Hi, our customers in assembly, marking and inspection keep asking for an electric rotary table actuator: one upright axis, bolted to the side of a machine column, fixture on top, and a way through the middle for their cables and hoses (bundles up to 20 mm). I see about 300 a year, and parts plus labour should stay under 900 euros.

It carries 10 kg centred, with up to 20 N m of tilting moment and 0.05 kg m2 of load inertia. Speed is 100 rpm with 3 N m left at that speed, and 7.5 N m peak up to 30 rpm. Free play at the table: 5 arcmin at most. We need one home signal a turn. The drive sits in the customer's cabinet on 48 V DC, 60 W; signals are 24 V. Dry indoor use, IP20. Keep it within 240 wide, 260 deep from the column (without plugs) and 140 high, and under 9 kg so that one person can hang it. Routine greasing or a change of motor must not mean taking the unit off the column or pulling out the customer's cables.

Three patterns are fixed. Column: four M6 screws from behind, 80 apart both across and up, with a 5 mm pin midway in each row. Fixtures: five M6 on a 39 mm circle, an 8 mm dowel midway between two of them, and a 25 mm centring bore. Guards and probes stand on a fixed ring round the table: four M8 on a 128 mm circle, gaps alternately 97 and 83 degrees, with an 8 mm key slot in the middle of a wide gap, 20 degrees left of straight away from the column. We have our own turning, milling, grinding, sheet metal, welding and assembly, and regular suppliers for castings, forgings, extrusions, mouldings, gears, heat treatment, coatings and electronics.

# The design

**What the table asks of the motor**

I allow 0.6 N m for seal and bearing drag, to be measured. The drive then has to make 3.6 N m at 100 rpm and 8.1 N m up to 30 rpm. A hollow torque motor with a ring encoder would do it without gears, but I expect it to take most of the 900 euros. A stock NEMA 23 closed-loop stepper is far cheaper: 1.2 N m holding, 0.4 N m at 1000 rpm, 48 V, with a 1000-line encoder.

It needs a reduction. At 7:1 and 95 % efficiency the peak asks 8.1 / 6.65 = 1.22 N m, more than the motor has. At 15:1 with the same teeth, wheel and motor take 239 mm in line, which leaves 21 mm of the 260 for mounting and connectors. At 10:1 I get 0.4 x 9.5 - 0.6 = 3.2 N m at full speed. With the drive limited to 0.9 N m, the peak is 0.9 x 9.5 - 0.6 = 7.9 N m. The load inertia seen by the motor falls by 100, to about 17 times the rotor's; closed-loop steppers accept about 30.

A belt at 10:1 with a 3 mm pitch means 18 and 180 teeth. Even with the pulleys 120 mm apart, which fills the depth, only 5 teeth of the small one are engaged, and six is the usual minimum. A worm at about 75 % efficiency would take 50 W at the motor's shaft out of the 60 W supply; a spur pair takes 40 W and leaves more for the motor's own losses.

So it is one spur pair, module 0.8, 17 and 170 teeth, 7 mm wide on the wheel. At 0.9 N m the teeth press with 0.9 / 0.0068 / cos 20 = 141 N, a contact stress of about 590 MPa. Each pinion tooth works ten times as often as a wheel tooth, so the pinion is case-hardened 16MnCr5; the wheel is 42CrMo4 as sold. Its life at 590 MPa still has to be worked out from its hardness. Shifting the teeth by +0.5 and -0.5 leaves 2.2 mm of pinion under the roots round the 8 mm bore, instead of 1.8. The mesh is 9.5 mm from the motor's face, so it bends the shaft with 1.34 N m of the 1.5 N m allowed. That is tight, and it is why the teeth are at the pinion's motor end.

**A long motor beside a hollow shaft**

The bore rules out a motor under the table, so the motor stands beside the shaft. Between column and table it would push the axis to about 118 mm from the column; behind the table, the axis stays at 85 mm. The motor is 74 mm long with its encoder. Shaft up, with its face at 77 mm, it ends 3 mm above the underside, 1 mm clear of the sheet.

For the bearing, two 50 x 80 x 16 ball bearings stacked above the gear would make the unit 141.5 mm high. One crossed roller bearing, 50 x 80 x 13, takes tilt by itself and gives 122.5 mm. The gear's push, 12 mm below its middle, adds 1.7 N m of tilt, so its equivalent load is 2 x 21.7 / 0.0643 + 0.44 x 98 + 141 = about 0.9 kN, against 20.9 kN static.

The shaft is stainless 420, with a collar above the inner ring. One M40 lock nut clamps wheel, spacer and ring against that collar. A 55 mm lip seal runs on the flange's neck, which is induction hardened and ground. The turned cover presses the split outer ring onto the housing's shoulder; 0.2 mm stays open between cover and housing, so the clamp force goes to the ring. Its eight screws come from below and leave the top clean. The flange stands 2 mm above the cover's rim, so a wide fixture plate clears it.

**Clamping metal, not paint**

A die-cast body would be neat, but a 30,000 euro die is 100 euros a unit in the first year. I split the job: an aluminium frame carries the load, and a folded 2 mm steel box covers it. Laser, brake, mill and lathe need no dies made for this box.

The frame is a milled mounting block, an 8 mm deck and the turned housing. Together they weigh about 1.7 kg in 6061; in steel they would be 4.9 kg and take the unit past 10 kg. At the block the deck sees 20 + 98 x 0.052 + 50 x 0.065 = 28 N m. Through its narrowest section, 91 x 8 mm beside the bore and a dowel hole, that is 29 MPa with no help from the housing. Tripled at a hole's edge it is 88 MPa, against 97 MPa fatigue strength and 240 MPa yield.

If the column's screws clamped a powder-coated wall, the coating would creep and the screws would lose tension. So the wall has openings, and two pads on the block reach through them. Each M6 pair clamps column, one zinc-plated panel lip and pad. The wall stands 0.4 mm back from the lips. At the column the moment is about 35 N m, or 440 N on the upper pair of screws.

The walls are two bent halves, spot-welded and then powder coated. Top panel, bottom panel and hatch are zinc plated with black passivation. The underside is split for service: the front part stays clamped to the column and holds the cable tube on a tongue, while the rear part comes off as a hatch. The tube is acetal, 25 mm inside, and ends 2 mm below the turning shaft, so the customer's cables never meet the gears.

**Setting the play**

At the 68 mm pitch radius, 5 arcmin is 0.1 mm. Fixed centres would add up the tolerances of several pieces, so the motor's milled bracket slides 1 mm each way on two guide pins. The fitter pushes it into tight mesh at the wheel's highest spot, then draws it back 0.03 mm with an M5 screw: 13.5 degrees of turn. That gives 2 x 0.03 x tan 20 = 0.02 mm of play there. I expect 0.04 mm on average, which is 2 arcmin. Four screws then lock the bracket.

The encoder gives 1000 x 4 x 10 = 40,000 counts a table turn, but it can't tell one motor turn from the next. A bent steel flag under the wheel passes an inductive M8 sensor once a turn for home.

**Leads, assembly and service**

Two connectors sit in the rear wall, five pins for the motor and eight for signals, so they can't be swapped. A small board under the deck joins encoder and sensor to the signal connector. The sensor's lead is clipped to a post, away from the flag. An earth wire runs to a stud on the rear wall.

Assembly starts with block and deck. The welded wall rises round them and is pushed back over the pads; the top panel goes on, and the finished output unit drops in from above. Spacer, wheel, nut, motor, sensor and board follow from below, then bottom panel and hatch. With the hatch off, the motor comes down with its bracket once its two plugs, the adjuster screw and the four locking screws are out. The teeth are greased there too; the bearing has a nipple sunk in the housing's ring. I plan both for every 1000 hours.

**Check against the brief**

- 3 N m at 100 rpm, 7.5 N m to 30 rpm: 3.2 and 7.9 N m calculated; to be tested. The first has only 0.2 N m to spare, and cold grease could take it: more than 0.8 N m of drag needs a stronger motor.
- 10 kg, 20 N m: met for bearing strength and deck stress; stiffness to be tested.
- 0.05 kg m2: met, 17 times the rotor.
- Free play: 2 arcmin expected on average, about 3 at the slackest spot; to be tested.
- Home signal: met, one a turn.
- 20 mm bundle: met, 25 mm throughout.
- 48 V for the motor, 24 V for the board and the home signal: met. The encoder's signals leave as 5 V RS-422 pairs, not 24 V, which the drive must accept; the buyer has yet to say whether it does. 60 W: the losses must fit in the 20 W left; to be tested, with the motor's temperature, as the box has no fan.
- IP20: met; the largest opening into the box is the 10 mm adjuster hole, too small for the 12.5 mm probe. It is no more than IP20.
- Size: met, 210 of 240 wide, 231 of 260 deep over the connectors, 122.5 of 140 high.
- Under 9 kg: I estimate 7 to 7.6 kg; to be weighed.
- Three patterns: met, with M6 at 80 x 80 mm, M6 on 39 mm and M8 on 128 mm. The column's M6 screws may reach at most 15 mm past its face, as the deck's edge is behind the upper pair, and the upper pin at most 10 mm, as its seat is blind. I still have to ask the buyer for both lengths.
- Service on the column: met for greasing, motor and sensor. Changing the gear wheel means taking the unit down.
- 300 a year, 900 euros: not costed; parts and labour have to be added up before release. The stock stepper, the single gear pair and the die-free sheet and bar work serve it.

One more trade-off, and one open point. There is no brake: without power the table holds only about 1 N m, which is enough for an upright axis only. And a hard push on the hatch can close the 1 mm to the encoder: the hatch needs a stiffening bead, or the box a little more height.

design.py (build123d, millimetres) builds the pieces and their assembly, and ends with product, the parts list, where each made piece names the folder of its shop programs. Its other words: bodies: what moves as one, the first standing still; joins: how the copies of a body hold; joints: a tree, each at 0 in the pose drawn; flexible: thin and springy; couples: gears, screws, belts and cables; cables: drawn only; order: each copy with the way it comes from, and how far; show: about six seconds of the product at work; stands: false if it is held, hung or bolted down; mounted: what a wall, door or bench holds; carries: the load of its use; yearly: how many are made in a year; spec: the ratings, loads, sizes and flows of such a product; drives: what moves each axis; tools: tool points with their payload. Part 1 of 2:

FILE: design.py
"""Hollow-shaft electric rotary table: a stepper and a 10 : 1 gear pair turn the shaft in a crossed roller bearing, inside a folded steel box."""

import math

from build123d import *


# The origin lies on the table's axis, in the underside of the box; the mounting side faces -y.

# Threads and holes (ISO metric coarse)
PITCH = {3: 0.5, 4: 0.7, 5: 0.8, 6: 1.0, 8: 1.25}
TAP_DRILL = {3: 2.5, 4: 3.3, 5: 4.2, 6: 5.0, 8: 6.8}
CLEARANCE = {3: 3.4, 4: 4.5, 5: 5.5}
COUNTERBORE = {4: 8, 5: 9.5}
DRILL_POINT = 118
RUN_OUT = 2.5  # pitches drilled beyond a blind thread
REAM_RUN_OUT = 1  # drilled beyond a blind reamed seat
MOUTH = 0.3  # chamfer at the mouth of a hole
EDGE = 0.5  # chamfer of edges and lead-ins
FIT_PLAY = 0.04  # off the shaft of a locating fit
DOWEL_D, DOWEL_L = 5, 12
DOWEL_PRESS, DOWEL_SLIP = 4.97, 5.1  # reamed seats of a dowel's fast and loose ends

# Box
BOX_W, BOX_L, BOX_H = 210, 224, 101
FRONT_Y = -85
REAR_Y = FRONT_Y + BOX_L
SHEET, BEND_R = 2, 1
BEND_OUT = BEND_R + SHEET
PANEL_W, LIP = 203, 24
WALL_PLAY = 0.4  # between the powder-coated wall and each lip; the welding jig sets it at the laps
WALL_L = BOX_L - 2 * (SHEET + WALL_PLAY)
WALL_Y = FRONT_Y + BOX_L / 2
WALL_FRONT = WALL_Y - WALL_L / 2
WALL_SIDE_L = WALL_L + 1.5  # the side's free end stays behind the mounting face
WALL_RELIEF = 3  # the walls stand back by this under the lips' bends
WALL_TAB = 20  # lap for the spot welds
MOUNT_PITCH, MOUNT_ROWS = 40, 80
MOUNT_EDGE = (BOX_H - MOUNT_ROWS) / 2
MOUNT_ZS = (MOUNT_EDGE, BOX_H - MOUNT_EDGE)
MOUNT_HOLE, MOUNT_PIN_HOLE, MOUNT_PIN_SLOT = 7, 6.5, 8.5
PAD_W, PAD_L, PAD_H = 95, 13, SHEET + WALL_PLAY  # the block's pads reach through the wall, so that the mounting screws clamp no paint
NOTCH_W, NOTCH_H, NOTCH_R = PAD_W + 2, MOUNT_EDGE + PAD_L / 2 + 1, 2  # in the wall, round each pad, behind the lips
WALL_SCREW_X = 56
WALL_SCREWS = [(side * WALL_SCREW_X, z) for z in MOUNT_ZS for side in (-1, 1)]
LIP_SCREW_X, CLINCH_HOLE = 70, 5.4
CONNECTOR_X, CONNECTOR_Z, CONNECTOR_HOLE = 70, 40, 16.2
EARTH_X, EARTH_Z = 36, 54
ADJUSTER_HOLE = 10  # passes the adjuster screw and its key
SINK_D, SINK_HOLE = 8.96, 6.3  # countersink for ISO 10642 M4, with a land left in the sheet
SINK_MOUTH = 0.8  # room for the rest of that head in the piece behind

# Frame
DECK_W, DECK_T, DECK_REAR, DECK_CORNER = 200, 8, 129, 6
DECK_TOP = BOX_H - SHEET
DECK_Z = DECK_TOP - DECK_T
BLOCK_W, BLOCK_DEPTH, BLOCK_WEB, CHEEK_W = 144, 47, 13, 12
BLOCK_Y = FRONT_Y + SHEET
BLOCK_H = BOX_H - 2 * SHEET
DECK_FRONT = BLOCK_Y + BLOCK_WEB + 0.5
MOUNT_THREAD, MOUNT_PIN = 6, 5  # M6, and pin seats 5 H7
PIN_SLOT_L, PIN_SLOT_DEPTH = 7, 8  # the upper seat forgives the pitch of the pins; it is blind, as the gear wheel runs behind it
CHEEK_X = (BLOCK_W - CHEEK_W) / 2
CHEEK_Y, CHEEK_PITCH = -52, 20
CHEEK_DOWELS = [(side * CHEEK_X, CHEEK_Y) for side in (-1, 1)]
CHEEK_SCREWS = [(x, y + way * CHEEK_PITCH / 2) for x, y in CHEEK_DOWELS for way in (-1, 1)]
FRAME_THREAD = 11  # depth of the threads in cheeks and pillars
DOWEL_DEPTH = 7
HEAD_SINK = 0.3  # cap heads lie this far under the deck's face
PILLAR_D, PILLAR_X, PILLAR_Y = 14, 88, 121
PILLAR_L = DECK_Z - SHEET
PILLARS = [(side * PILLAR_X, PILLAR_Y) for side in (-1, 1)]
SEAM_Y, SEAM_GAP, SEAM_CORNER, TONGUE_R = CHEEK_Y, 0.5, 5, 34  # the hatch meets the bottom panel here, round a tongue that keeps the cable tube
BOTTOM_SCREWS = [(x, y) for x, y in CHEEK_SCREWS if y < SEAM_Y]
HATCH_SCREWS = [(x, y) for x, y in CHEEK_SCREWS if y > SEAM_Y] + PILLARS
STUDS = [(side * x, y) for x, y in ((86, -52), (54, 120)) for side in (-1, 1)]
STUD_HOLE = 7  # leaves the studs' flanges 0.75 all round
WINDOW_X, WINDOW_Y, WINDOW_W, WINDOW_L, WINDOW_R = 77, 76, 26, 46, 8

# Housing
RING_D, RING_TOP = 141, 117
RING_BOTTOM = BOX_H + 0.5
RING_CHAMFER = 0.7
RING_HOLE_CIRCLE, RING_THREAD, RING_THREAD_DEPTH = 128, 8, 10
SLOT_ANGLE, RING_HOLE_SPREAD = 110, 48.5
RING_HOLE_ANGLES = [SLOT_ANGLE + way * RING_HOLE_SPREAD + half for half in (0, 180) for way in (-1, 1)]
SLOT_INNER, SLOT_W, SLOT_L = 56.5, 8, 12
SLOT_CORNER = 1.6
SLOT_DEPTH = 7
NECK_D = 132
PANEL_HOLE = NECK_D + 0.8  # the neck centres the top panel
SPIGOT_D, SPIGOT_PLAY, HOUSING_Z = 104, 0.1, 88.5
SHOULDER_BORE = 72
HOUSING_CIRCLE, HOUSING_SCREWS, HOUSING_START, HOUSING_THREAD = 118, 6, 30, 11
HOUSING_DOWEL = (HOUSING_CIRCLE / 2, 0)

# Sealed crossed roller bearing 50 x 80 x 13 and shaft seal 55 x 72 x 8 (DIN 3760)
BEARING_D, BEARING_OD, BEARING_B, BEARING_PITCH, BEARING_ROLLER = 50, 80, 13, 64.3, 4.9
BEARING_Z = 92
BEARING_TOP = BEARING_Z + BEARING_B
BEARING_MIDDLE = BEARING_Z + BEARING_B / 2
BEARING_SEAL_BORE, BEARING_SEAL_OD, BEARING_SEAL_T, BEARING_SEAL_SINK = 61, 67.5, 1.2, 1.5
GREASE_GROOVE_W, GREASE_GROOVE_DEPTH, GREASE_HOLE = 2, 0.6, 1.5  # in the outer ring
GREASE_ANGLE, GREASE_RISE, GREASE_WAY = 135, 20, 28  # the way from that groove up to the nipple, sunk in the ring's rear left side
NIPPLE_THREAD, NIPPLE_L, NIPPLE_FLATS, NIPPLE_H, NIPPLE_WELL, NIPPLE_WELL_DEPTH, NIPPLE_TAP = 4, 4, 5, 2.5, 10, 7, 6
SEAL_OD, SEAL_W = 72, 8
SEAL_LEAD, SEAL_LEAD_ANGLE = 1.2, 20
SEAL_MOUTH = SEAL_OD + 2 * SEAL_LEAD * math.tan(math.radians(SEAL_LEAD_ANGLE))

# Bearing cover
RIM_D, RIM_BORE, RIM_H = 101, 86, 3.5
RIM_TOP = RING_TOP + RIM_H
COVER_BORE = 56.5
COVER_LIP, COVER_NOSE = 1.5, 3
COVER_Z = BEARING_TOP + COVER_NOSE
SEAL_TOP = RING_TOP - COVER_LIP
RECESS_D = RIM_D + 0.3
RECESS_Z = COVER_Z - 0.2  # the cover bears on the split outer ring, not on the housing
COVER_CIRCLE, COVER_SCREWS, COVER_THREAD, COVER_SCREW_SINK = 92, 8, 7.5, 5.5

# Output shaft
FLANGE_D, FLANGE_TOP, BORE_D = 55, 122.5, 25
FLANGE_CIRCLE, FLANGE_HOLES, FLANGE_THREAD = 39, 5, 6
FLANGE_PIN_ANGLE = 98
FLANGE_PIN_D = 8  # H7, for an ISO 8734 dowel: the next standard size over the threads
FLANGE_START = FLANGE_PIN_ANGLE + 180 / FLANGE_HOLES
FLANGE_THREAD_DEPTH, FLANGE_PIN_DEPTH = 10, 8
COLLAR_D, COLLAR_T = 57.5, 2
JOURNAL_Z, SEAT_D, SHAFT_Z = 89, 42, 55
GROUND_PLAY = 0.01  # h6: inner ring and gear wheel slide on, and the lock nut clamps them
JOURNAL_D = BEARING_D - GROUND_PLAY
UNDERCUT_D, UNDERCUT_W = 49.4, 2  # run-out for the grinding wheel
NUT_THREAD, NUT_PITCH, RELIEF_D, RELIEF_W, THREAD_CHAMFER = 40, 1.5, 37.7, 3, 1.2
NUT_D, NUT_T = 58, 11
KEY_W, KEY_L, KEY_IN_SHAFT, KEY_IN_HUB = 6, 14, 3.5, 2.8  # DIN 6885, a small size that spares the hollow shaft's wall

# Gear pair: involute spur teeth, 10 : 1
MODULE, PRESSURE_ANGLE, WHEEL_TEETH, PINION_TEETH = 0.8, 20, 170, 17
SHIFT = 0.5  # outward on the pinion, for a thick rim round the motor's shaft, and inward on the wheel
BACKLASH = 0.04  # half off each gear: 2 arcmin at the table
WHEEL_OD, PINION_OD = MODULE * (WHEEL_TEETH + 2 - 2 * SHIFT), MODULE * (PINION_TEETH + 2 + 2 * SHIFT)
WHEEL_TOP, WHEEL_FACE, HUB_D, HUB_L = 90, 7, 58, 14
DISH_D, DISH_DEPTH = 112, 2.5  # clears the housing's spigot, and catches the bearing's old grease
WHEEL_UNDERSIDE = WHEEL_TOP - WHEEL_FACE
WHEEL_Z, DISH_Z = WHEEL_UNDERSIDE - HUB_L, WHEEL_TOP - DISH_DEPTH
SEAT_Z = WHEEL_Z + 1
KEY_Z = (SEAT_Z + DISH_Z) / 2
SPACER_D, SPACER_BORE = 58, 50.2
SPACER_T = BEARING_Z - DISH_Z
PINION_FACE, PINION_HUB_D, PINION_HUB_L = 9, 12, 7.5  # the hub stays under the roots, so the hob runs out freely
PINION_BORE = 8.02  # ground, with room for retaining compound
PINION_L = PINION_FACE + PINION_HUB_L
PINION_HOLE = 17  # in the deck, round the hub
SET_SCREW, SET_SCREW_L, SET_SCREW_Z = 3, 3, 13

# Motor: NEMA 23 face, 74 long with its encoder
MOTOR_Y = MODULE * (WHEEL_TEETH + PINION_TEETH) / 2
MOTOR_Z = 77
MOTOR_SIDE, MOTOR_L, MOTOR_FRONT, MOTOR_REAR, MOTOR_CORNER = 56.4, 56, 5, 14, 4
MOTOR_PITCH, MOTOR_HOLE, MOTOR_PILOT, MOTOR_PILOT_H = 47.14, 5.1, 38.1, 1.6
MOTOR_SHAFT_D, MOTOR_SHAFT_L, MOTOR_FLAT, MOTOR_FLAT_L = 8, 21, 3.5, 15
PINION_Z = MOTOR_Z + MOTOR_SHAFT_L - PINION_L
ENCODER_D, ENCODER_H, ENCODER_OUTLET = 50, 18, 29
MOTOR_SOCKET_W, MOTOR_SOCKET_H, MOTOR_SOCKET_L, MOTOR_PLUG_L = 18, 9, 8, 12
MOTOR_SOCKET_Z = MOTOR_REAR / 2 - MOTOR_L
MOTOR_HOLES = [(x * MOTOR_PITCH / 2, y * MOTOR_PITCH / 2) for x in (-1, 1) for y in (-1, 1)]

# Motor bracket and the adjuster that sets the backlash
BRACKET_W, BRACKET_L, BRACKET_BODY_W, BRACKET_FLOOR, EAR_T, EAR_CORNER = 96, 58, 68, 5, 8, 4
BRACKET_H = DECK_Z - MOTOR_Z
STEP_Y = -10  # ahead of this only the floor is left, which passes under the gear wheel
CHANNEL_W, CHANNEL_END, CHANNEL_R = 56, 20, 7
PILOT_BORE, MOTOR_THREAD = MOTOR_PILOT + 0.1, 7
EAR_X, EAR_PITCH, TRAVEL, GUIDE_W = 42, 25, 2, 5.2
EAR_Y = (STEP_Y + BRACKET_L / 2) / 2
EAR_SCREWS = [(x * EAR_X, EAR_Y + y * EAR_PITCH / 2) for x in (-1, 1) for y in (-1, 1)]
GUIDE_PINS = [(x * EAR_X, EAR_Y) for x in (-1, 1)]
ADJUSTER_W, ADJUSTER_T, ADJUSTER_H, ADJUSTER_PITCH, ADJUSTER_GAP = 36, 10, 18, 24, 4
ADJUSTER_Y = MOTOR_Y + BRACKET_L / 2 + ADJUSTER_GAP + ADJUSTER_T / 2
ADJUSTER_Z = MOTOR_Z + BRACKET_H / 2 + 1
ADJUSTER_NOTCH = 11  # in the top panel's rear lip, for the screw and its key
ADJUSTER_SCREWS = [(side * ADJUSTER_PITCH / 2, ADJUSTER_Y) for side in (-1, 1)]

# Home sensor
FLAG_HEEL, FLAG_REACH, FLAG_DROP, FLAG_FOOT_W, FLAG_W, FLAG_NECK, FLAG_TAPER = 30, 43, 16, 20, 12, 4, 4
FLAG_FOOT = [(-FLAG_NECK, FLAG_W / 2), (-FLAG_NECK - FLAG_TAPER, FLAG_FOOT_W / 2), (FLAG_HEEL - FLAG_REACH, FLAG_FOOT_W / 2)]
FLAG_SCREW_X, FLAG_PITCH = 34, 12
FLAG_SCREWS = [(-FLAG_SCREW_X, side * FLAG_PITCH / 2) for side in (-1, 1)]
SENSOR_D, SENSOR_L, SENSOR_GAP, SENSOR_Z, SENSOR_HOLE, SENSOR_NUT_T = 8, 40, 1, 72, 8.4, 4
SENSOR_X = -(FLAG_REACH + SENSOR_GAP)
HOLDER_X, HOLDER_W, HOLDER_FOOT, HOLDER_DROP, HOLDER_CORNER = -72, 40, 26, 29, 2
HOLDER_SCREW_X, HOLDER_PITCH = -17, 16
HOLDER_SCREWS = [(HOLDER_X + HOLDER_SCREW_X, side * HOLDER_PITCH / 2) for side in (-1, 1)]
POST_X, POST_Y, POST_L = -85, 27, 20
CLIP_D, CLIP_W, CLIP_T, CLIP_REACH = 3, 10, 1.2, 9.5

# Cable tube
TUBE_D, TUBE_FLANGE_D, TUBE_FLANGE_T, TUBE_CIRCLE, TUBE_SCREWS, TUBE_MOUTH = 31, 56, 11, 44, 3, 1.5
TUBE_H = SHAFT_Z - 2
TUBE_HOLE = TUBE_D + 0.4

# Interface board, with JST XH sockets
BOARD_W, BOARD_L, BOARD_T, BOARD_CORNER, BOARD_INSET, BOARD_HOLE, STANDOFF_L = 44, 72, 1.6, 2, 5, 3.2, 10
BOARD_X, BOARD_Y = -WINDOW_X, WINDOW_Y
BOARD_Z = DECK_Z - STANDOFF_L
BOARD_HOLES = [(x * (BOARD_W / 2 - BOARD_INSET), y * (BOARD_L / 2 - BOARD_INSET)) for x in (-1, 1) for y in (-1, 1)]
STANDOFFS = [(BOARD_X + x, BOARD_Y + y) for x, y in BOARD_HOLES]
XH_PITCH, XH_END, XH_DEPTH, XH_OFFSET, XH_H, XH_MATED, XH_WALL, XH_FLOOR, XH_DRILL = 2.5, 2.45, 5.75, -0.525, 7, 9.8, 0.8, 2, 0.95
SOCKETS = {"Signal": (8, 0, 27), "Encoder": (4, -11, -12), "Sensor": (3, 0, -28)}  # ways, and place on the board

UP = (Align.CENTER, Align.CENTER, Align.MIN)
DOWN = (Align.CENTER, Align.CENTER, Align.MAX)
FLIP = Rot(180, 0, 0)
REARWARD = Rot(-90, 0, 0)
FORWARD = Rot(90, 0, 0)


def polar(diameter, angle):
    return diameter / 2 * math.cos(math.radians(angle)), diameter / 2 * math.sin(math.radians(angle))


def ring_of(diameter, count, start=0):
    return [polar(diameter, start + k * 360 / count) for k in range(count)]


HOUSING_SPOTS = ring_of(HOUSING_CIRCLE, HOUSING_SCREWS, HOUSING_START)
COVER_SPOTS = ring_of(COVER_CIRCLE, COVER_SCREWS, GREASE_ANGLE + 180 / COVER_SCREWS)
TUBE_SPOTS = ring_of(TUBE_CIRCLE, TUBE_SCREWS, 90)
RING_SPOTS = [polar(RING_HOLE_CIRCLE, angle) for angle in RING_HOLE_ANGLES]
FLANGE_SPOTS = ring_of(FLANGE_CIRCLE, FLANGE_HOLES, FLANGE_START)
FLANGE_PIN = polar(FLANGE_CIRCLE, FLANGE_PIN_ANGLE)
NIPPLE = Rot(0, 0, GREASE_ANGLE) * Pos(BEARING_OD / 2, 0, BEARING_MIDDLE) * Rot(0, 90 - GREASE_RISE, 0) * Pos(0, 0, GREASE_WAY)


def from_above(spots, z):
    return [Pos(x, y, z) for x, y in spots]


def from_below(spots, z):
    return [Pos(x, y, z) * FLIP for x, y in spots]


def at_motor(spots):
    return [(x, MOTOR_Y + y) for x, y in spots]


def drill_tip(diameter):
    return diameter / 2 / math.tan(math.radians(DRILL_POINT / 2))


def drilled_depth(thread, depth):
    return depth + RUN_OUT * PITCH[thread]


def pilot_drill(reamed):
    return round(reamed - 0.2, 1)


def section(*points):
    """Half the section of a round piece, from (diameter, height) points."""
    with BuildSketch(Plane.XZ) as half:
        Polygon(*[(diameter / 2, z) for diameter, z in points], align=None)
    return half.sketch


def rims(part, *circles):
    """The circular edges about the axis, each given as (diameter, height)."""
    round_edges = part.edges().filter_by(GeomType.CIRCLE)
    return [edge for edge in round_edges for diameter, z in circles if abs(2 * edge.radius - diameter) < 1e-3 and abs(edge.arc_center.Z - z) < 1e-3]


def blind_thread(thread, depth, mouth=MOUTH):
    """The room of a blind tapped hole, down from z = 0."""
    core, drilled = TAP_DRILL[thread], drilled_depth(thread, depth)
    with BuildPart() as hole:
        revolve(section((0, 0), (thread + 2 * mouth, 0), (thread, -mouth), (thread, -depth), (core, -depth), (core, -drilled), (0, -drilled - drill_tip(core))), Axis.Z)
    return hole.part


def blind_seat(diameter, depth, mouth=MOUTH):
    """The room of a blind reamed hole, down from z = 0, with the pilot drill's end below it."""
    pilot, drilled = pilot_drill(diameter), depth + REAM_RUN_OUT
    with BuildPart() as hole:
        revolve(section((0, 0), (diameter + 2 * mouth, 0), (diameter, -mouth), (diameter, -depth), (pilot, -depth), (pilot, -drilled), (0, -drilled - drill_tip(pilot))), Axis.Z)
    return hole.part


def chamfered_hole(diameter, depth):
    CounterSinkHole(diameter / 2, diameter / 2 + MOUTH, depth, 90)


# ---------------------------------------------------------------- Shell


def panel_blank():
    """A panel with its outer face on z = 0 and a lip at each end toward +z."""
    inner_front, inner_rear = FRONT_Y + SHEET, REAR_Y - SHEET
    with BuildPart() as panel:
        with BuildSketch(Plane.YZ) as channel:
            Polygon((FRONT_Y, LIP), (FRONT_Y, 0), (REAR_Y, 0), (REAR_Y, LIP), (inner_rear, LIP), (inner_rear, SHEET), (inner_front, SHEET), (inner_front, LIP), align=None)
            fillet(channel.vertices().group_by(Axis.Y)[1], BEND_R)
            fillet(channel.vertices().group_by(Axis.Y)[0], BEND_OUT)
        extrude(amount=PANEL_W / 2, both=True)
        with Locations(*[Pos(side * MOUNT_PITCH, FRONT_Y, MOUNT_EDGE) * FORWARD for side in (-1, 1)]):
            Hole(MOUNT_HOLE / 2, SHEET)
        with Locations(*[Pos(side * LIP_SCREW_X, REAR_Y, MOUNT_EDGE) * REARWARD for side in (-1, 1)]):
            Hole(CLEARANCE[4] / 2, SHEET)
    return panel.part


def make_top_panel():
    """Lies on its face here, as it is folded."""
    with BuildPart() as panel:
        add(panel_blank())
        with BuildSketch(Plane.XZ.offset(-FRONT_Y)):
            with Locations((0, MOUNT_EDGE)):
                SlotOverall(MOUNT_PIN_SLOT, MOUNT_PIN_HOLE, rotation=90)
        extrude(amount=-SHEET, mode=Mode.SUBTRACT)
        with BuildSketch(Plane.XZ.offset(-REAR_Y)):
            with Locations((0, BOX_H - ADJUSTER_Z)):
                Circle(ADJUSTER_NOTCH / 2)
                Rectangle(ADJUSTER_NOTCH, LIP, align=(Align.CENTER, Align.MIN))
        extrude(amount=SHEET, mode=Mode.SUBTRACT)
        with Locations((0, 0, SHEET)):
            Hole(PANEL_HOLE / 2, SHEET)
    return panel.part


def ahead_of_seam(gap=0):
    """The part of the underside that stays when the hatch comes off."""
    radius = TONGUE_R + gap
    with BuildSketch() as plan:
        with Locations((0, SEAM_Y + gap)):
            Rectangle(BOX_W, BOX_L, align=(Align.CENTER, Align.MAX))
        Rectangle(2 * radius, -SEAM_Y, align=(Align.CENTER, Align.MAX))
        Circle(radius)
        fillet(plan.vertices().group_by(Axis.Y)[1].sort_by(Axis.X)[1:3], SEAM_CORNER - gap)
    return plan.sketch


def make_bottom_panel():
    """Stays on the machine, with the cable tube."""
    with BuildPart() as panel:
        add(panel_blank())
        extrude(ahead_of_seam(), LIP, mode=Mode.INTERSECT)
        with Locations(Pos(0, FRONT_Y, MOUNT_EDGE) * FORWARD):
            Hole(MOUNT_PIN_HOLE / 2, SHEET)
        with Locations((0, 0, SHEET)):
            Hole(TUBE_HOLE / 2, SHEET)
        with Locations(*from_below(BOTTOM_SCREWS + TUBE_SPOTS, 0)):
            CounterSinkHole(SINK_HOLE / 2, SINK_D / 2, SHEET, 90)
    return panel.part


def make_hatch():
    # Opens gears, motor, sensor and board from below while the unit is on its machine
    with BuildPart() as hatch:
        add(panel_blank())
        extrude(ahead_of_seam(SEAM_GAP), LIP, mode=Mode.SUBTRACT)
        with Locations(*from_below(HATCH_SCREWS, 0)):
            CounterSinkHole(SINK_HOLE / 2, SINK_D / 2, SHEET, 90)
    return hatch.part


def wall_blank():
    """Half the wall, about the middle of the box: a welding tab, the end at -y, and the side at +x."""
    side_x, tab_x, end_y = BOX_W / 2, SHEET - BOX_W / 2, -WALL_L / 2
    side_start, side_end = end_y + BEND_OUT, end_y + WALL_SIDE_L
    low, high = WALL_RELIEF, BOX_H - WALL_RELIEF
    with BuildPart() as wall:
        with BuildSketch(Plane.XY.offset(low)) as plan:
            Polygon((tab_x, end_y + WALL_TAB), (tab_x, end_y), (side_x, end_y), (side_x, side_end), (side_x - SHEET, side_end),
                    (side_x - SHEET, end_y + SHEET), (tab_x + SHEET, end_y + SHEET), (tab_x + SHEET, end_y + WALL_TAB), align=None)
            fillet(plan.vertices().group_by(Axis.Y)[1], BEND_R)
            fillet(plan.vertices().group_by(Axis.Y)[0], BEND_OUT)
        extrude(amount=high - low)
        with BuildSketch(Plane.YZ.offset(side_x)) as side:
            with Locations((side_start, 0)):
                Rectangle(side_end - side_start, BOX_H, align=Align.MIN)
            chamfer(side.vertices(), WALL_RELIEF)
        extrude(amount=-SHEET)
    return wall.part


def on_wall(spots):
    return [Pos(x, -WALL_L / 2, z) * FORWARD for x, z in spots]


def make_front_wall():
    with BuildPart() as wall:
        add(wall_blank())
        with BuildSketch(Plane.XZ.offset(WALL_L / 2)):
            with Locations((0, 0), (0, BOX_H)):
                RectangleRounded(NOTCH_W, 2 * NOTCH_H, NOTCH_R)
        extrude(amount=-SHEET, mode=Mode.SUBTRACT)
        with Locations(*on_wall(WALL_SCREWS)):
            CounterSinkHole(SINK_HOLE / 2, SINK_D / 2, SHEET, 90)
    return wall.part


LIP_SPOTS = [(side * LIP_SCREW_X, z) for z in MOUNT_ZS for side in (-1, 1)]
CONNECTOR_SPOTS = [(side * CONNECTOR_X, CONNECTOR_Z) for side in (-1, 1)]


def make_rear_wall():
    with BuildPart() as wall:
        add(wall_blank())
        with Locations(*on_wall(LIP_SPOTS)):
            Hole(CLINCH_HOLE / 2, SHEET)
        with Locations(*on_wall(CONNECTOR_SPOTS)):
            Hole(CONNECTOR_HOLE / 2, SHEET)
        with Locations(*on_wall([(0, ADJUSTER_Z)])):
            Hole(ADJUSTER_HOLE / 2, SHEET)
    return wall.part


def make_cable_tube():
    """Leads the user's cables from the bottom panel to the shaft, away from what turns."""
    flange_top = SHEET + TUBE_FLANGE_T
    with BuildPart() as tube:
        revolve(section((BORE_D, 0), (TUBE_D, 0), (TUBE_D, SHEET), (TUBE_FLANGE_D, SHEET), (TUBE_FLANGE_D, flange_top), (TUBE_D, flange_top), (TUBE_D, TUBE_H), (BORE_D, TUBE_H)), Axis.Z)
        chamfer(rims(tube, (BORE_D, 0), (BORE_D, TUBE_H)), TUBE_MOUTH)
        chamfer(rims(tube, (TUBE_D, 0), (TUBE_D, TUBE_H), (TUBE_FLANGE_D, SHEET), (TUBE_FLANGE_D, flange_top)), EDGE)
        with Locations(*from_below(TUBE_SPOTS, SHEET)):
            CounterSinkHole(2, 2 + SINK_MOUTH, TUBE_FLANGE_T, 90)
    return tube.part


# ---------------------------------------------------------------- Frame


def make_mounting_block():
    """Carries the whole unit on the user's machine. The faces of its two pads lie on y = 0, with only the zinc-plated lips between them and the machine."""
    ledge = BLOCK_H - DECK_T
    lower, upper = (z - SHEET for z in MOUNT_ZS)
    on_block = lambda spots: [(x, y - BLOCK_Y) for x, y in spots]
    with BuildPart() as block:
        with BuildSketch():
            with Locations((0, PAD_H)):
                Rectangle(BLOCK_W, BLOCK_DEPTH - PAD_H, align=(Align.CENTER, Align.MIN))
            with Locations((0, BLOCK_WEB)):
                Rectangle(BLOCK_W - 2 * CHEEK_W, BLOCK_DEPTH, align=(Align.CENTER, Align.MIN), mode=Mode.SUBTRACT)
        extrude(amount=BLOCK_H)
        with Locations((0, BLOCK_WEB, ledge)):
            Box(BLOCK_W, BLOCK_DEPTH, DECK_T, align=(Align.CENTER, Align.MIN, Align.MIN), mode=Mode.SUBTRACT)
        with BuildSketch(Plane.XZ):
            with Locations((0, lower), (0, upper)):
                Rectangle(PAD_W, PAD_L)
        extrude(amount=-PAD_H)
        chamfer(block.edges().group_by(Axis.Y)[0], EDGE)
        with BuildSketch(Plane.XZ):
            with Locations((0, upper)):
                SlotOverall(PIN_SLOT_L, MOUNT_PIN, rotation=90)
        extrude(amount=-PIN_SLOT_DEPTH, mode=Mode.SUBTRACT)
        chamfer(block.faces().group_by(Axis.Y)[0].sort_by(Axis.Z)[-1].inner_wires()[0].edges(), MOUTH)
        with Locations(Pos(0, 0, lower) * FORWARD):
            chamfered_hole(MOUNT_PIN, BLOCK_WEB)
        with Locations(*[Pos(side * MOUNT_PITCH, 0, z) * FORWARD for side in (-1, 1) for z in (lower, upper)]):
            chamfered_hole(MOUNT_THREAD, BLOCK_WEB)
        with Locations(*[Pos(x, PAD_H, z - SHEET) * FORWARD for x, z in WALL_SCREWS]):
            CounterSinkHole(2, 2 + SINK_MOUTH, BLOCK_WEB - PAD_H, 90)
        with Locations(*from_above(on_block(CHEEK_SCREWS), ledge)):
            add(blind_thread(5, FRAME_THREAD), mode=Mode.SUBTRACT)
        with Locations(*from_above(on_block(CHEEK_DOWELS), ledge)):
            add(blind_seat(DOWEL_PRESS, DOWEL_DEPTH), mode=Mode.SUBTRACT)
        with Locations(*from_below(on_block(CHEEK_SCREWS), 0)):
            add(blind_thread(4, FRAME_THREAD, SINK_MOUTH), mode=Mode.SUBTRACT)
    return block.part


DECK_THREADS = {3: STANDOFFS, 4: ADJUSTER_SCREWS + HOLDER_SCREWS + [(POST_X, POST_Y)], 5: at_motor(EAR_SCREWS)}
DECK_COUNTERBORES = {4: PILLARS, 5: CHEEK_SCREWS}


def make_deck():
    with BuildPart() as deck:
        with BuildSketch():
            with Locations((0, (DECK_FRONT + DECK_REAR) / 2)):
                RectangleRounded(DECK_W, DECK_REAR - DECK_FRONT, DECK_CORNER)
            Circle(SPIGOT_D / 2, mode=Mode.SUBTRACT)
            with Locations((0, MOTOR_Y)):
                Circle(PINION_HOLE / 2, mode=Mode.SUBTRACT)
            with Locations((-WINDOW_X, WINDOW_Y), (WINDOW_X, WINDOW_Y)):
                RectangleRounded(WINDOW_W, WINDOW_L, WINDOW_R, mode=Mode.SUBTRACT)
        extrude(amount=DECK_T)
        chamfer(rims(deck, (SPIGOT_D, DECK_T)), EDGE)
        for thread, spots in DECK_COUNTERBORES.items():
            with Locations(*from_above(spots, DECK_T)):
                CounterBoreHole(CLEARANCE[thread] / 2, COUNTERBORE[thread] / 2, thread + HEAD_SINK, DECK_T)
        with Locations(*from_below(HOUSING_SPOTS, 0)):  # the gear wheel runs under these heads
            CounterBoreHole(CLEARANCE[5] / 2, COUNTERBORE[5] / 2, 5 + HEAD_SINK, DECK_T)
        # Each lead-in is on the side from which its screw, pin or stud comes.
        for diameter, spots in ((STUD_HOLE, STUDS), (DOWEL_SLIP, [HOUSING_DOWEL])):
            with Locations(*from_above(spots, DECK_T)):
                chamfered_hole(diameter, DECK_T)
        for diameter, spots in ((DOWEL_SLIP, CHEEK_DOWELS), (DOWEL_PRESS, at_motor(GUIDE_PINS)), *DECK_THREADS.items()):
            with Locations(*from_below(spots, 0)):
                chamfered_hole(diameter, DECK_T)
    return deck.part


def make_pillar():
    with BuildPart() as pillar:
        Cylinder(PILLAR_D / 2, PILLAR_L, align=UP)
        chamfer(pillar.edges().filter_by(GeomType.CIRCLE), EDGE)
        with Locations(Pos(0, 0, PILLAR_L), FLIP):
            add(blind_thread(4, FRAME_THREAD, SINK_MOUTH), mode=Mode.SUBTRACT)
    return pillar.part


# ---------------------------------------------------------------- Output unit, at its heights over the underside of the box


def make_housing():
    spigot = SPIGOT_D - SPIGOT_PLAY
    with BuildPart() as housing:
        revolve(section((SHOULDER_BORE, HOUSING_Z), (spigot, HOUSING_Z), (spigot, DECK_TOP), (NECK_D, DECK_TOP), (NECK_D, RING_BOTTOM), (RING_D, RING_BOTTOM), (RING_D, RING_TOP),
                        (RECESS_D, RING_TOP), (RECESS_D, RECESS_Z), (BEARING_OD, RECESS_Z), (BEARING_OD, BEARING_Z), (SHOULDER_BORE, BEARING_Z)), Axis.Z)
        chamfer(rims(housing, (RING_D, RING_TOP)), RING_CHAMFER)
        chamfer(rims(housing, (spigot, HOUSING_Z), (NECK_D, DECK_TOP), (RING_D, RING_BOTTOM), (BEARING_OD, RECESS_Z), (SHOULDER_BORE, HOUSING_Z)), EDGE)
        with BuildSketch(Plane.XY.offset(RING_TOP).rotated((0, 0, SLOT_ANGLE))) as slot:
            with Locations((SLOT_INNER + SLOT_L - SLOT_W / 2, 0)):
                Rectangle(SLOT_L - SLOT_W / 2, SLOT_W, align=(Align.MAX, Align.CENTER))
                Circle(SLOT_W / 2)
            fillet(slot.vertices().group_by(Axis.X)[0], SLOT_CORNER)
        extrude(amount=-SLOT_DEPTH, mode=Mode.SUBTRACT)
        chamfer(housing.edges(Select.LAST).group_by(Axis.Z)[-1], EDGE)
        with Locations(*from_above(RING_SPOTS, RING_TOP)):
            add(blind_thread(RING_THREAD, RING_THREAD_DEPTH, EDGE), mode=Mode.SUBTRACT)
        with Locations(NIPPLE):
            Cylinder(NIPPLE_WELL / 2, NIPPLE_WELL_DEPTH, align=UP, mode=Mode.SUBTRACT)
            chamfered_hole(NIPPLE_THREAD, NIPPLE_TAP)
            Hole(TAP_DRILL[NIPPLE_THREAD] / 2, GREASE_WAY + 1)
        with Locations(*from_below(COVER_SPOTS, HOUSING_Z)):
            CounterBoreHole(CLEARANCE[4] / 2, COUNTERBORE[4] / 2, COVER_SCREW_SINK, RECESS_Z - HOUSING_Z)
        with Locations(*from_below(HOUSING_SPOTS, DECK_TOP)):
            add(blind_thread(5, HOUSING_THREAD), mode=Mode.SUBTRACT)
        with Locations(*from_below([HOUSING_DOWEL], DECK_TOP)):
            add(blind_seat(DOWEL_PRESS, DOWEL_DEPTH), mode=Mode.SUBTRACT)
    return housing.part


def make_bearing_cover():
    nose = BEARING_OD - FIT_PLAY
    with BuildPart() as cover:
        revolve(section((SEAL_MOUTH, BEARING_TOP), (nose, BEARING_TOP), (nose, COVER_Z), (RIM_D, COVER_Z), (RIM_D, RIM_TOP), (RIM_BORE, RIM_TOP), (RIM_BORE, RING_TOP),
                        (COVER_BORE, RING_TOP), (COVER_BORE, SEAL_TOP), (SEAL_OD, SEAL_TOP), (SEAL_OD, BEARING_TOP + SEAL_LEAD)), Axis.Z)
        chamfer(rims(cover, (nose, BEARING_TOP), (RIM_D, COVER_Z), (RIM_D, RIM_TOP), (RIM_BORE, RIM_TOP), (COVER_BORE, RING_TOP)), EDGE)
        with Locations(*from_below(COVER_SPOTS, COVER_Z)):
            add(blind_thread(4, COVER_THREAD), mode=Mode.SUBTRACT)
    return cover.part


def make_output_shaft():
    seat, collar_top, thread_top = SEAT_D - GROUND_PLAY, BEARING_TOP + COLLAR_T, SEAT_Z - RELIEF_W
    with BuildPart() as shaft:
        revolve(section((BORE_D, SHAFT_Z), (NUT_THREAD, SHAFT_Z), (NUT_THREAD, thread_top), (RELIEF_D, thread_top), (RELIEF_D, SEAT_Z), (seat, SEAT_Z), (seat, JOURNAL_Z),
                        (JOURNAL_D, JOURNAL_Z), (JOURNAL_D, BEARING_TOP - UNDERCUT_W), (UNDERCUT_D, BEARING_TOP - UNDERCUT_W), (UNDERCUT_D, BEARING_TOP),
                        (COLLAR_D, BEARING_TOP), (COLLAR_D, collar_top), (FLANGE_D, collar_top), (FLANGE_D, FLANGE_TOP), (BORE_D, FLANGE_TOP)), Axis.Z)
        chamfer(rims(shaft, (NUT_THREAD, SHAFT_Z)), THREAD_CHAMFER)
        chamfer(rims(shaft, (BORE_D, SHAFT_Z), (seat, SEAT_Z), (JOURNAL_D, JOURNAL_Z), (FLANGE_D, FLANGE_TOP), (BORE_D, FLANGE_TOP)), EDGE)
        with BuildSketch(Plane.YZ.offset(SEAT_D / 2 - KEY_IN_SHAFT)):
            with Locations((0, KEY_Z)):
                SlotOverall(KEY_L, KEY_W, rotation=90)
        extrude(amount=KEY_IN_SHAFT, mode=Mode.SUBTRACT)
        with Locations(*from_above(FLANGE_SPOTS, FLANGE_TOP)):
            add(blind_thread(FLANGE_THREAD, FLANGE_THREAD_DEPTH), mode=Mode.SUBTRACT)
        with Locations(*from_above([FLANGE_PIN], FLANGE_TOP)):
            add(blind_seat(FLANGE_PIN_D, FLANGE_PIN_DEPTH), mode=Mode.SUBTRACT)
    return shaft.part


def make_spacer():
    with BuildPart() as spacer:
        revolve(section((SPACER_BORE, 0), (SPACER_D, 0), (SPACER_D, SPACER_T), (SPACER_BORE, SPACER_T)), Axis.Z)
        chamfer(rims(spacer, (SPACER_BORE, SPACER_T), (SPACER_D, SPACER_T)), EDGE)
    return spacer.part


def tooth_gap(teeth, shift):
    """The gap between two involute teeth, centred on +x, with a round root."""
    pressure, pitch = math.radians(PRESSURE_ANGLE), MODULE * teeth / 2
    base, root = pitch * math.cos(pressure), pitch - MODULE * (1.25 - shift)
    width = MODULE * (math.pi / 2 - 2 * shift * math.tan(pressure)) + BACKLASH / 2
    involute = lambda angle: math.tan(angle) - angle
    half_angle = lambda radius: math.degrees(width / (2 * pitch) + involute(math.acos(base / radius)) - involute(pressure))
    radii = [root + MODULE * height for height in (0.25, 0.35, 0.6, 1, 1.4, 1.9, 2.4)]
    left, right = ([polar(2 * radius, side * half_angle(radius)) for radius in radii] for side in (1, -1))
    with BuildSketch() as gap:
        with BuildLine():
            Spline(*right)
            ThreePointArc(right[-1], (radii[-1], 0), left[-1])
            Spline(*reversed(left))
            ThreePointArc(left[0], (root, 0), right[0])
        make_face()
    return gap.sketch


def make_gear_wheel():
    """The hub's end lies on z = 0; a tooth points to +y."""
    top, dish = WHEEL_TOP - WHEEL_Z, DISH_Z - WHEEL_Z
    gap = tooth_gap(WHEEL_TEETH, -SHIFT)
    with BuildPart() as wheel:
        revolve(section((SEAT_D, 0), (HUB_D, 0), (HUB_D, HUB_L), (WHEEL_OD, HUB_L), (WHEEL_OD, top), (DISH_D, top), (DISH_D, dish), (SEAT_D, dish)), Axis.Z)
        chamfer(rims(wheel, (SEAT_D, 0), (HUB_D, 0), (WHEEL_OD, HUB_L), (WHEEL_OD, top), (DISH_D, top), (SEAT_D, dish)), EDGE)
        with BuildSketch():
            with PolarLocations(0, WHEEL_TEETH, 90 + 180 / WHEEL_TEETH):
                add(gap)
            Rectangle(SEAT_D / 2 + KEY_IN_HUB, KEY_W, align=(Align.MIN, Align.CENTER))
        extrude(amount=top, mode=Mode.SUBTRACT)
        with Locations(*from_below(FLAG_SCREWS, HUB_L)):
            chamfered_hole(3, dish - HUB_L)
    return wheel.part


def make_pinion():
    """The teeth stand on z = 0, next to the motor, with a gap toward -y; the set screw lies along +y."""
    gap = tooth_gap(PINION_TEETH, SHIFT)
    with BuildPart() as pinion:
        revolve(section((PINION_BORE, 0), (PINION_OD, 0), (PINION_OD, PINION_FACE), (PINION_HUB_D, PINION_FACE), (PINION_HUB_D, PINION_L), (PINION_BORE, PINION_L)), Axis.Z)
        chamfer(rims(pinion, (PINION_BORE, 0), (PINION_OD, 0), (PINION_OD, PINION_FACE), (PINION_HUB_D, PINION_L)), EDGE)
        with BuildSketch():
            with PolarLocations(0, PINION_TEETH, -90):
                add(gap)
        extrude(amount=PINION_FACE, mode=Mode.SUBTRACT)
        with Locations(Pos(0, PINION_HUB_D / 2, SET_SCREW_Z) * REARWARD):
            Hole(SET_SCREW / 2, PINION_HUB_D / 2)
    return pinion.part


# ---------------------------------------------------------------- Motor mount and home sensor


def make_motor_bracket():
    """The motor's face lies on z = 0, its axis along z."""
    with BuildPart() as bracket:
        Box(BRACKET_BODY_W, BRACKET_L, BRACKET_H, align=UP)
        with BuildSketch(Plane.XY.offset(BRACKET_H)):
            RectangleRounded(BRACKET_W, BRACKET_L, EAR_CORNER)
            with Locations(*EAR_SCREWS):
                SlotCenterToCenter(TRAVEL, CLEARANCE[5], rotation=90, mode=Mode.SUBTRACT)
            with Locations(*GUIDE_PINS):
                SlotCenterToCenter(TRAVEL, GUIDE_W, rotation=90, mode=Mode.SUBTRACT)
        extrude(amount=-EAR_T)
        with BuildSketch(Plane.XY.offset(BRACKET_FLOOR)):
            with Locations((0, CHANNEL_END)):
                RectangleRounded(CHANNEL_W, 2 * BRACKET_L, CHANNEL_R, align=(Align.CENTER, Align.MAX))
            with Locations((0, STEP_Y)):
                Rectangle(BRACKET_W, BRACKET_L, align=(Align.CENTER, Align.MAX))
        extrude(amount=BRACKET_H, mode=Mode.SUBTRACT)
        with Locations(FLIP):
            CounterSinkHole(PILOT_BORE / 2, PILOT_BORE / 2 + EDGE, BRACKET_FLOOR, 90)
        with Locations(*from_below(MOTOR_HOLES, 0)):
            add(blind_thread(4, MOTOR_THREAD), mode=Mode.SUBTRACT)
        with Locations(Pos(0, BRACKET_L / 2, ADJUSTER_Z - MOTOR_Z) * REARWARD):
            chamfered_hole(5, BRACKET_L / 2 - CHANNEL_END)
    return bracket.part


def make_adjuster_block():
    with BuildPart() as block:
        Box(ADJUSTER_W, ADJUSTER_T, ADJUSTER_H, align=DOWN)
        with GridLocations(ADJUSTER_PITCH, 0, 2, 1):
            Hole(CLEARANCE[4] / 2)
        with Locations(Pos(0, 0, ADJUSTER_Z - DECK_Z) * REARWARD):
            Hole(CLEARANCE[5] / 2)
    return block.part


def angle_section(foot, drop):
    """A bent strip, seen along y: the outer corner at the origin, the foot toward -x, the leg toward -z."""
    with BuildSketch(Plane.XZ) as angle:
        Polygon((0, 0), (-foot, 0), (-foot, -SHEET), (-SHEET, -SHEET), (-SHEET, -drop), (0, -drop), align=None)
        fillet(angle.vertices().group_by(Axis.Y)[1].sort_by(Axis.X)[-1], BEND_R)
        fillet(angle.vertices().group_by(Axis.Y)[-1].sort_by(Axis.X)[-1], BEND_OUT)
    return angle.sketch


def make_sensor_bracket():
    with BuildPart() as holder:
        extrude(angle_section(HOLDER_FOOT, HOLDER_DROP), HOLDER_W / 2, both=True)
        fillet(holder.edges().filter_by(Axis.Z).group_by(Axis.X)[0] + holder.edges().filter_by(Axis.X).group_by(Axis.Z)[0], HOLDER_CORNER)
        with Locations(*[(x - HOLDER_X, y) for x, y in HOLDER_SCREWS]):
            Hole(CLEARANCE[4] / 2)
        with Locations(Pos(0, 0, SENSOR_Z - DECK_Z) * Rot(0, 90, 0)):
            Hole(SENSOR_HOLE / 2, SHEET)
    return holder.part


def make_home_flag():
    half = [(0, FLAG_W / 2), *FLAG_FOOT]
    with BuildPart() as flag:
        extrude(angle_section(FLAG_REACH - FLAG_HEEL, FLAG_DROP), FLAG_FOOT_W / 2, both=True)
        with BuildSketch():
            Polygon(*half, *[(x, -y) for x, y in reversed(half)], align=None)
        extrude(amount=-FLAG_DROP, mode=Mode.INTERSECT)
        with Locations(*[(-x - FLAG_REACH, y) for x, y in FLAG_SCREWS]):
            Hole(CLEARANCE[3] / 2)
    return flag.part


def socket_pins(ways, x=0, y=0):
    return [(x + (k - (ways - 1) / 2) * XH_PITCH, y) for k in range(ways)]


def make_interface_board():
    with BuildPart() as board:
        with BuildSketch():
            RectangleRounded(BOARD_W, BOARD_L, BOARD_CORNER)
            with Locations(*BOARD_HOLES):
                Circle(BOARD_HOLE / 2, mode=Mode.SUBTRACT)
            with Locations(*[pin for socket in SOCKETS.values() for pin in socket_pins(*socket)]):
                Circle(XH_DRILL / 2, mode=Mode.SUBTRACT)
        extrude(amount=BOARD_T)
    return board.part


# ---------------------------------------------------------------- Bought drive parts


def bearing_seal_seats():
    with BuildPart() as seats:
        with BuildSketch(Plane.XY, Plane.XY.offset(BEARING_B - BEARING_SEAL_SINK)):
            Circle(BEARING_SEAL_OD / 2)
            Circle(BEARING_SEAL_BORE / 2, mode=Mode.SUBTRACT)
        extrude(amount=BEARING_SEAL_SINK)
    return seats.part


def make_bearing_seal():
    """Sits in the outer ring and rubs on the inner; the side toward the rollers lies on z = 0."""
    with BuildPart() as seal:
        Cylinder(BEARING_SEAL_OD / 2, BEARING_SEAL_T, align=UP)
        Hole(BEARING_SEAL_BORE / 2)
    return seal.part


def make_bearing_outer_ring():
    inner, track, middle = BEARING_PITCH + 0.5, BEARING_ROLLER * 0.707, BEARING_B / 2
    with BuildPart() as ring:
        revolve(section((inner, 0), (BEARING_OD, 0), (BEARING_OD, BEARING_B), (inner, BEARING_B), (inner, middle + track), (inner + 2 * track, middle), (inner, middle - track)), Axis.Z)
        chamfer(rims(ring, (BEARING_OD, 0), (BEARING_OD, BEARING_B)), 0.05 * BEARING_B)
        add(bearing_seal_seats(), mode=Mode.SUBTRACT)
        with BuildSketch(Plane.XZ):  # the grease groove, at the seam of the split ring
            with Locations((BEARING_OD / 2, middle)):
                Rectangle(2 * GREASE_GROOVE_DEPTH, GREASE_GROOVE_W)
        revolve(axis=Axis.Z, mode=Mode.SUBTRACT)
        with Locations(Pos(0, 0, middle) * REARWARD):
            Hole(GREASE_HOLE / 2)
    return ring.part


def make_bearing_inner_ring():
    outer, track, middle = BEARING_PITCH - 0.5, BEARING_ROLLER * 0.707, BEARING_B / 2
    with BuildPart() as ring:
        revolve(section((BEARING_D, 0), (outer, 0), (outer, middle - track), (BEARING_PITCH, middle - track), (BEARING_PITCH + 2 * track, middle),
                        (BEARING_PITCH, middle + track), (outer, middle + track), (outer, BEARING_B), (BEARING_D, BEARING_B)), Axis.Z)
        chamfer(rims(ring, (BEARING_D, 0), (BEARING_D, BEARING_B)), 0.05 * BEARING_B)
        add(bearing_seal_seats(), mode=Mode.SUBTRACT)
    return ring.part


def make_shaft_seal():
    """As it sits, pressed in and on the shaft. The air side lies on z = 0; the sprung lip faces the grease at +z."""
    case = [(0.93, 0), (1, 0.1), (1, 0.9), (0.93, 1), (0.76, 1), (0.72, 0.95), (0.72, 0.28)]
    lip = [(0.3, 0.28), (0.25, 0.42), (0.3, 0.56), (0.3, 0.76), (0.36, 0.8), (0.36, 0.88), (0.3, 0.95), (0.23, 0.95), (0, 0.72), (0.205, 0.28), (0.22, 0)]
    with BuildPart() as seal:
        revolve(section(*[(FLANGE_D + a * (SEAL_OD - FLANGE_D), b * SEAL_W) for a, b in case], *[(FLANGE_D + 2 * a * SEAL_W, b * SEAL_W) for a, b in lip]), Axis.Z)
        with Locations((0, 0, 0.66 * SEAL_W)):
            Torus(FLANGE_D / 2 + 0.34 * SEAL_W, 0.07 * SEAL_W)  # garter spring
    return seal.part


def make_key():
    with BuildPart() as key:
        with BuildSketch():
            SlotOverall(KEY_L, KEY_W)
        extrude(amount=KEY_W)
        chamfer(key.faces().sort_by(Axis.Z)[0].edges() + key.faces().sort_by(Axis.Z)[-1].edges(), MOUTH)
    return key.part


def make_lock_nut():
    with BuildPart() as nut:
        revolve(section((NUT_THREAD, 0), (NUT_D - 6, 0), (NUT_D, 1), (NUT_D, NUT_T - 1), (NUT_D - 6, NUT_T), (NUT_THREAD, NUT_T)), Axis.Z)
        with PolarLocations(NUT_D / 2, 4, 45):
            Box(5, 6, NUT_T, align=UP, mode=Mode.SUBTRACT)  # slots for the spanner
    return nut.part


def make_grease_nipple():
    """Funnel type, for a pointed nozzle; the hexagon's underside lies on z = 0."""
    with BuildPart() as nipple:
        extrude(hexagon(NIPPLE_FLATS, 0), NIPPLE_H)
        revolve(section(*shank(NIPPLE_THREAD, NIPPLE_L), (NIPPLE_THREAD, 0), (0, 0)), Axis.Z)
        with Locations((0, 0, NIPPLE_H)):
            CounterSinkHole(GREASE_HOLE / 2, NIPPLE_THREAD / 2, NIPPLE_H + NIPPLE_L, 90)
    return nipple.part


def motor_length(top, length):
    """A length of the motor's body, with room at the corners for the screws' heads."""
    with BuildPart() as body:
        with BuildSketch(Plane.XY.offset(top)):
            Rectangle(MOTOR_SIDE, MOTOR_SIDE)
            with PolarLocations(MOTOR_PITCH / math.sqrt(2) + 5, 4, 45):
                SlotCenterToCenter(10, 9.6, mode=Mode.SUBTRACT)
            Circle(MOTOR_SHAFT_D / 2 + 0.1, mode=Mode.SUBTRACT)
        extrude(amount=-length)
    return body.part


def make_motor_caps():
    """The flange's face lies on z = 0; the winding's socket is on the rear cap, toward +x."""
    with BuildPart() as caps:
        Box(MOTOR_SIDE, MOTOR_SIDE, MOTOR_FRONT, align=DOWN)
        chamfer(caps.edges().filter_by(Axis.Z), MOTOR_CORNER)
        Cylinder(MOTOR_PILOT / 2, MOTOR_PILOT_H, align=UP)
        Hole(MOTOR_SHAFT_D / 2 + 0.1)
        with Locations(*MOTOR_HOLES):
            Hole(MOTOR_HOLE / 2)
        add(motor_length(MOTOR_REAR - MOTOR_L, MOTOR_REAR))
        with BuildSketch(Plane.YZ.offset(MOTOR_SIDE / 2)):
            with Locations((0, MOTOR_SOCKET_Z)):
                Rectangle(MOTOR_SOCKET_W, MOTOR_SOCKET_H)
                add(motor_plug_section(0.05), mode=Mode.SUBTRACT)
        extrude(amount=MOTOR_SOCKET_L)
    return caps.part


def make_motor_stator():
    return motor_length(-MOTOR_FRONT, MOTOR_L - MOTOR_FRONT - MOTOR_REAR)

def make_motor_shaft():
    with BuildPart() as shaft:
        with Locations((0, 0, MOTOR_SHAFT_L)):
            Cylinder(MOTOR_SHAFT_D / 2, MOTOR_SHAFT_L + MOTOR_L + ENCODER_H - 2, align=DOWN)
        chamfer(shaft.edges().filter_by(GeomType.CIRCLE), EDGE)
        with Locations((0, MOTOR_FLAT, MOTOR_SHAFT_L)):
            Box(MOTOR_SHAFT_D, MOTOR_SHAFT_D, MOTOR_FLAT_L, align=(Align.CENTER, Align.MIN, Align.MAX), mode=Mode.SUBTRACT)
    return shaft.part


def make_motor_encoder():
    """Sits on the motor's rear cap, round the shaft's rear end; its lead leaves toward -x."""
    with BuildPart() as encoder:
        with Locations((0, 0, -MOTOR_L)):
            Cylinder(ENCODER_D / 2, ENCODER_H, align=DOWN)
        fillet(rims(encoder, (ENCODER_D, -MOTOR_L - ENCODER_H)), 1)
        with Locations(Pos(0, 0, -MOTOR_L - ENCODER_H / 2) * Rot(0, -90, 0)):
            Cylinder(3, ENCODER_OUTLET, align=UP)
        with Locations((0, 0, -MOTOR_L)):
            Hole(MOTOR_SHAFT_D / 2 + 0.1, ENCODER_H - 1.5)
    return encoder.part


# ---------------------------------------------------------------- Bought electrical parts


def motor_plug_section(play=0):
    """Keyed by two cut corners."""
    with BuildSketch() as plug:
        Rectangle(MOTOR_SOCKET_W - 2 + 2 * play, MOTOR_SOCKET_H - 2 + 2 * play)
        chamfer(plug.vertices().group_by(Axis.Y)[-1], 1.5)
    return plug.sketch


def make_motor_plug():
    with BuildPart() as plug:
        with BuildSketch(Plane.YZ.offset(MOTOR_SIDE / 2)):
            with Locations((0, MOTOR_SOCKET_Z)):
                add(motor_plug_section())
        extrude(amount=MOTOR_PLUG_L)
    return plug.part


def plug_section(ways, play=0):
    """An XH plug from above, with its two keying ribs."""
    span = (ways - 1) * XH_PITCH
    with BuildSketch() as plug:
        with Locations((0, XH_OFFSET)):
            Rectangle(span + 2 * (XH_END - XH_WALL + play), XH_DEPTH - 2 * (XH_WALL - play))
        with Locations(*[(side * span / 2, XH_DEPTH / 2 + XH_OFFSET - XH_WALL) for side in (-1, 1)]):
            Rectangle(1 + 2 * play, 2 * XH_WALL)
    return plug.sketch


def make_socket(ways):
    with BuildPart() as socket:
        with Locations((0, XH_OFFSET)):
            Box((ways - 1) * XH_PITCH + 2 * XH_END, XH_DEPTH, XH_H, align=UP)
        with BuildSketch(Plane.XY.offset(XH_FLOOR)):
            add(plug_section(ways, 0.05))
        extrude(amount=XH_H, mode=Mode.SUBTRACT)
        with Locations(*socket_pins(ways)):
            Box(0.64, 0.64, 3.4, align=DOWN)
    return socket.part


def make_plug(ways):
    with BuildPart() as plug:
        with BuildSketch(Plane.XY.offset(XH_FLOOR)):
            add(plug_section(ways))
        extrude(amount=XH_MATED - XH_FLOOR)
    return plug.part


def make_home_sensor():
    """The sensing face lies on z = 0; the lead leaves at +z."""
    with BuildPart() as sensor:
        Cylinder(SENSOR_D / 2, SENSOR_L, align=UP)
        chamfer(sensor.edges().filter_by(GeomType.CIRCLE), EDGE)
    return sensor.part


GX_THREAD, GX_BORE, GX_FRONT, GX_BACK, GX_CUP, GX_FLANGE, GX_FLANGE_T, GX_NUT, GX_NUT_T = 16, 13.2, 11.5, 7.5, 4.5, 19, 2.5, 18, 2  # GX16
# Both have pins, so that the live cable ends have sleeves; their pin counts keep them from being swapped.
POWER_PINS, POWER_PIN_D = ring_of(7.6, 5, 90 + 180 / 5), 1.5
SIGNAL_PINS, SIGNAL_PIN_D = ring_of(7.6, 7, 90 + 180 / 7) + [(0, 0)], 1


def make_connector_shell():
    """The flange bears on the wall's inside at z = 0; the plug comes from +z."""
    with BuildPart() as shell:
        revolve(section((GX_BORE, -GX_BACK), (GX_THREAD, -GX_BACK), (GX_THREAD, -GX_FLANGE_T), (GX_FLANGE, -GX_FLANGE_T), (GX_FLANGE, 0), (GX_THREAD, 0), (GX_THREAD, GX_FRONT), (GX_BORE, GX_FRONT)), Axis.Z)
        chamfer(rims(shell, (GX_THREAD, GX_FRONT)), 0.4)
        with Locations((0, GX_BORE / 2)):
            Box(2.2, 1.2, GX_FRONT, align=UP, mode=Mode.SUBTRACT)  # keyway
    return shell.part


def make_connector_insert(spots, diameter):
    with BuildPart() as insert:
        with Locations((0, 0, -GX_BACK)):
            Cylinder(GX_BORE / 2, GX_BACK + 1, align=UP)
        with Locations(*spots):
            Hole(diameter / 2)
    return insert.part


def make_connector_pins(spots, diameter):
    with BuildPart() as pins:
        with Locations(*from_above(spots, -GX_BACK - GX_CUP)):
            Cylinder(diameter / 2, GX_CUP + GX_BACK + GX_FRONT - 2, align=UP)
    return pins.part


LUG_D, LUG_HOLE, LUG_T, LUG_NECK, LUG_SLEEVE_L, LUG_SLEEVE_D, LUG_AXIS = 8, 4.3, 0.75, 7, 10, 4.3, 1.65


def make_earth_lug():
    with BuildPart() as lug:
        with BuildSketch():
            Circle(LUG_D / 2)
            Rectangle(LUG_NECK + 1, 2.8, align=(Align.MIN, Align.CENTER))
            Circle(LUG_HOLE / 2, mode=Mode.SUBTRACT)
        extrude(amount=LUG_T)
        with BuildSketch(Plane.YZ.offset(LUG_NECK)):
            with Locations((0, LUG_AXIS)):
                Circle(LUG_SLEEVE_D / 2)
        extrude(amount=LUG_SLEEVE_L)
    return lug.part


def make_cable_clip():
    """Drawn closed: the screw at the origin, the cable along y at +x."""
    with BuildPart() as clip:
        with BuildSketch(Plane.XZ):
            with Locations((-CLIP_W / 2, 0)):
                Rectangle(CLIP_REACH + CLIP_W / 2, 2 * CLIP_T, align=Align.MIN)
            with Locations((CLIP_REACH, CLIP_D / 2 + CLIP_T)):
                Circle(CLIP_D / 2 + CLIP_T)
                Circle(CLIP_D / 2, mode=Mode.SUBTRACT)
        extrude(amount=CLIP_W / 2, both=True)
        fillet(clip.edges().filter_by(Axis.Z).group_by(Axis.X)[0], 0.4 * CLIP_W)
        Hole(2.2)
    return clip.part


# ---------------------------------------------------------------- Fasteners

CAP_HEAD = {3: (5.5, 2.5), 4: (7, 3), 5: (8.5, 4)}  # ISO 4762: head diameter, key
WASHER = {4: (4.3, 9, 0.8), 5: (5.3, 10, 1)}  # ISO 7089: bore, outside, thickness
STANDOFF = {3: (5.5, 6), 4: (7, 8)}  # across flats, length of stud and female thread
STUD_L, STUD_FLANGE_D, STUD_FLANGE_T = 16, 5.5, 1  # ISO 13918 PT


def hexagon(across_flats, z, rotation=0):
    with BuildSketch(Plane.XY.offset(z)) as flats:
        RegularPolygon(across_flats / 2, 6, major_radius=False, rotation=rotation)
    return flats.sketch


def shank(thread, length):
    tip = 0.12 * thread
    return (0, -length), (thread - 2 * tip, -length), (thread, tip - length)


def make_cap_screw(thread, length):
    head, key = CAP_HEAD[thread]
    with BuildPart() as screw:
        revolve(section(*shank(thread, length), (thread, 0), (head, 0), (head, 0.9 * thread), (0.9 * head, thread), (0, thread)), Axis.Z)
        extrude(hexagon(key, thread), -0.55 * thread, mode=Mode.SUBTRACT)
    return screw.part


def make_countersunk_screw(length):
    with BuildPart() as screw:
        revolve(section(*shank(4, length), (4, -2.48), (8.96, 0), (0, 0)), Axis.Z)
        extrude(hexagon(2.5, 0), -1.76, mode=Mode.SUBTRACT)
    return screw.part


def make_button_screw():
    with BuildPart() as screw:
        revolve(section(*shank(4, 8), (4, 0), (7.6, 0), (7.6, 2.2), (0, 2.2)), Axis.Z)
        fillet(rims(screw, (7.6, 2.2)), 1.9)
        extrude(hexagon(2.5, 2.2), -1.3, mode=Mode.SUBTRACT)
    return screw.part


def make_set_screw():
    with BuildPart() as screw:
        revolve(section(*shank(SET_SCREW, SET_SCREW_L), (SET_SCREW, 0), (0, 0)), Axis.Z)
        extrude(hexagon(1.5, 0), -1.17, mode=Mode.SUBTRACT)
    return screw.part


def make_washer(thread):
    bore, outside, thickness = WASHER[thread]
    with BuildPart() as washer:
        Cylinder(outside / 2, thickness, align=UP)
        Hole(bore / 2)
    return washer.part


def make_hex_nut(thread, across_flats, height, z=0):
    with BuildPart() as nut:
        extrude(hexagon(across_flats, z), height)
        Hole(thread / 2)
    return nut.part
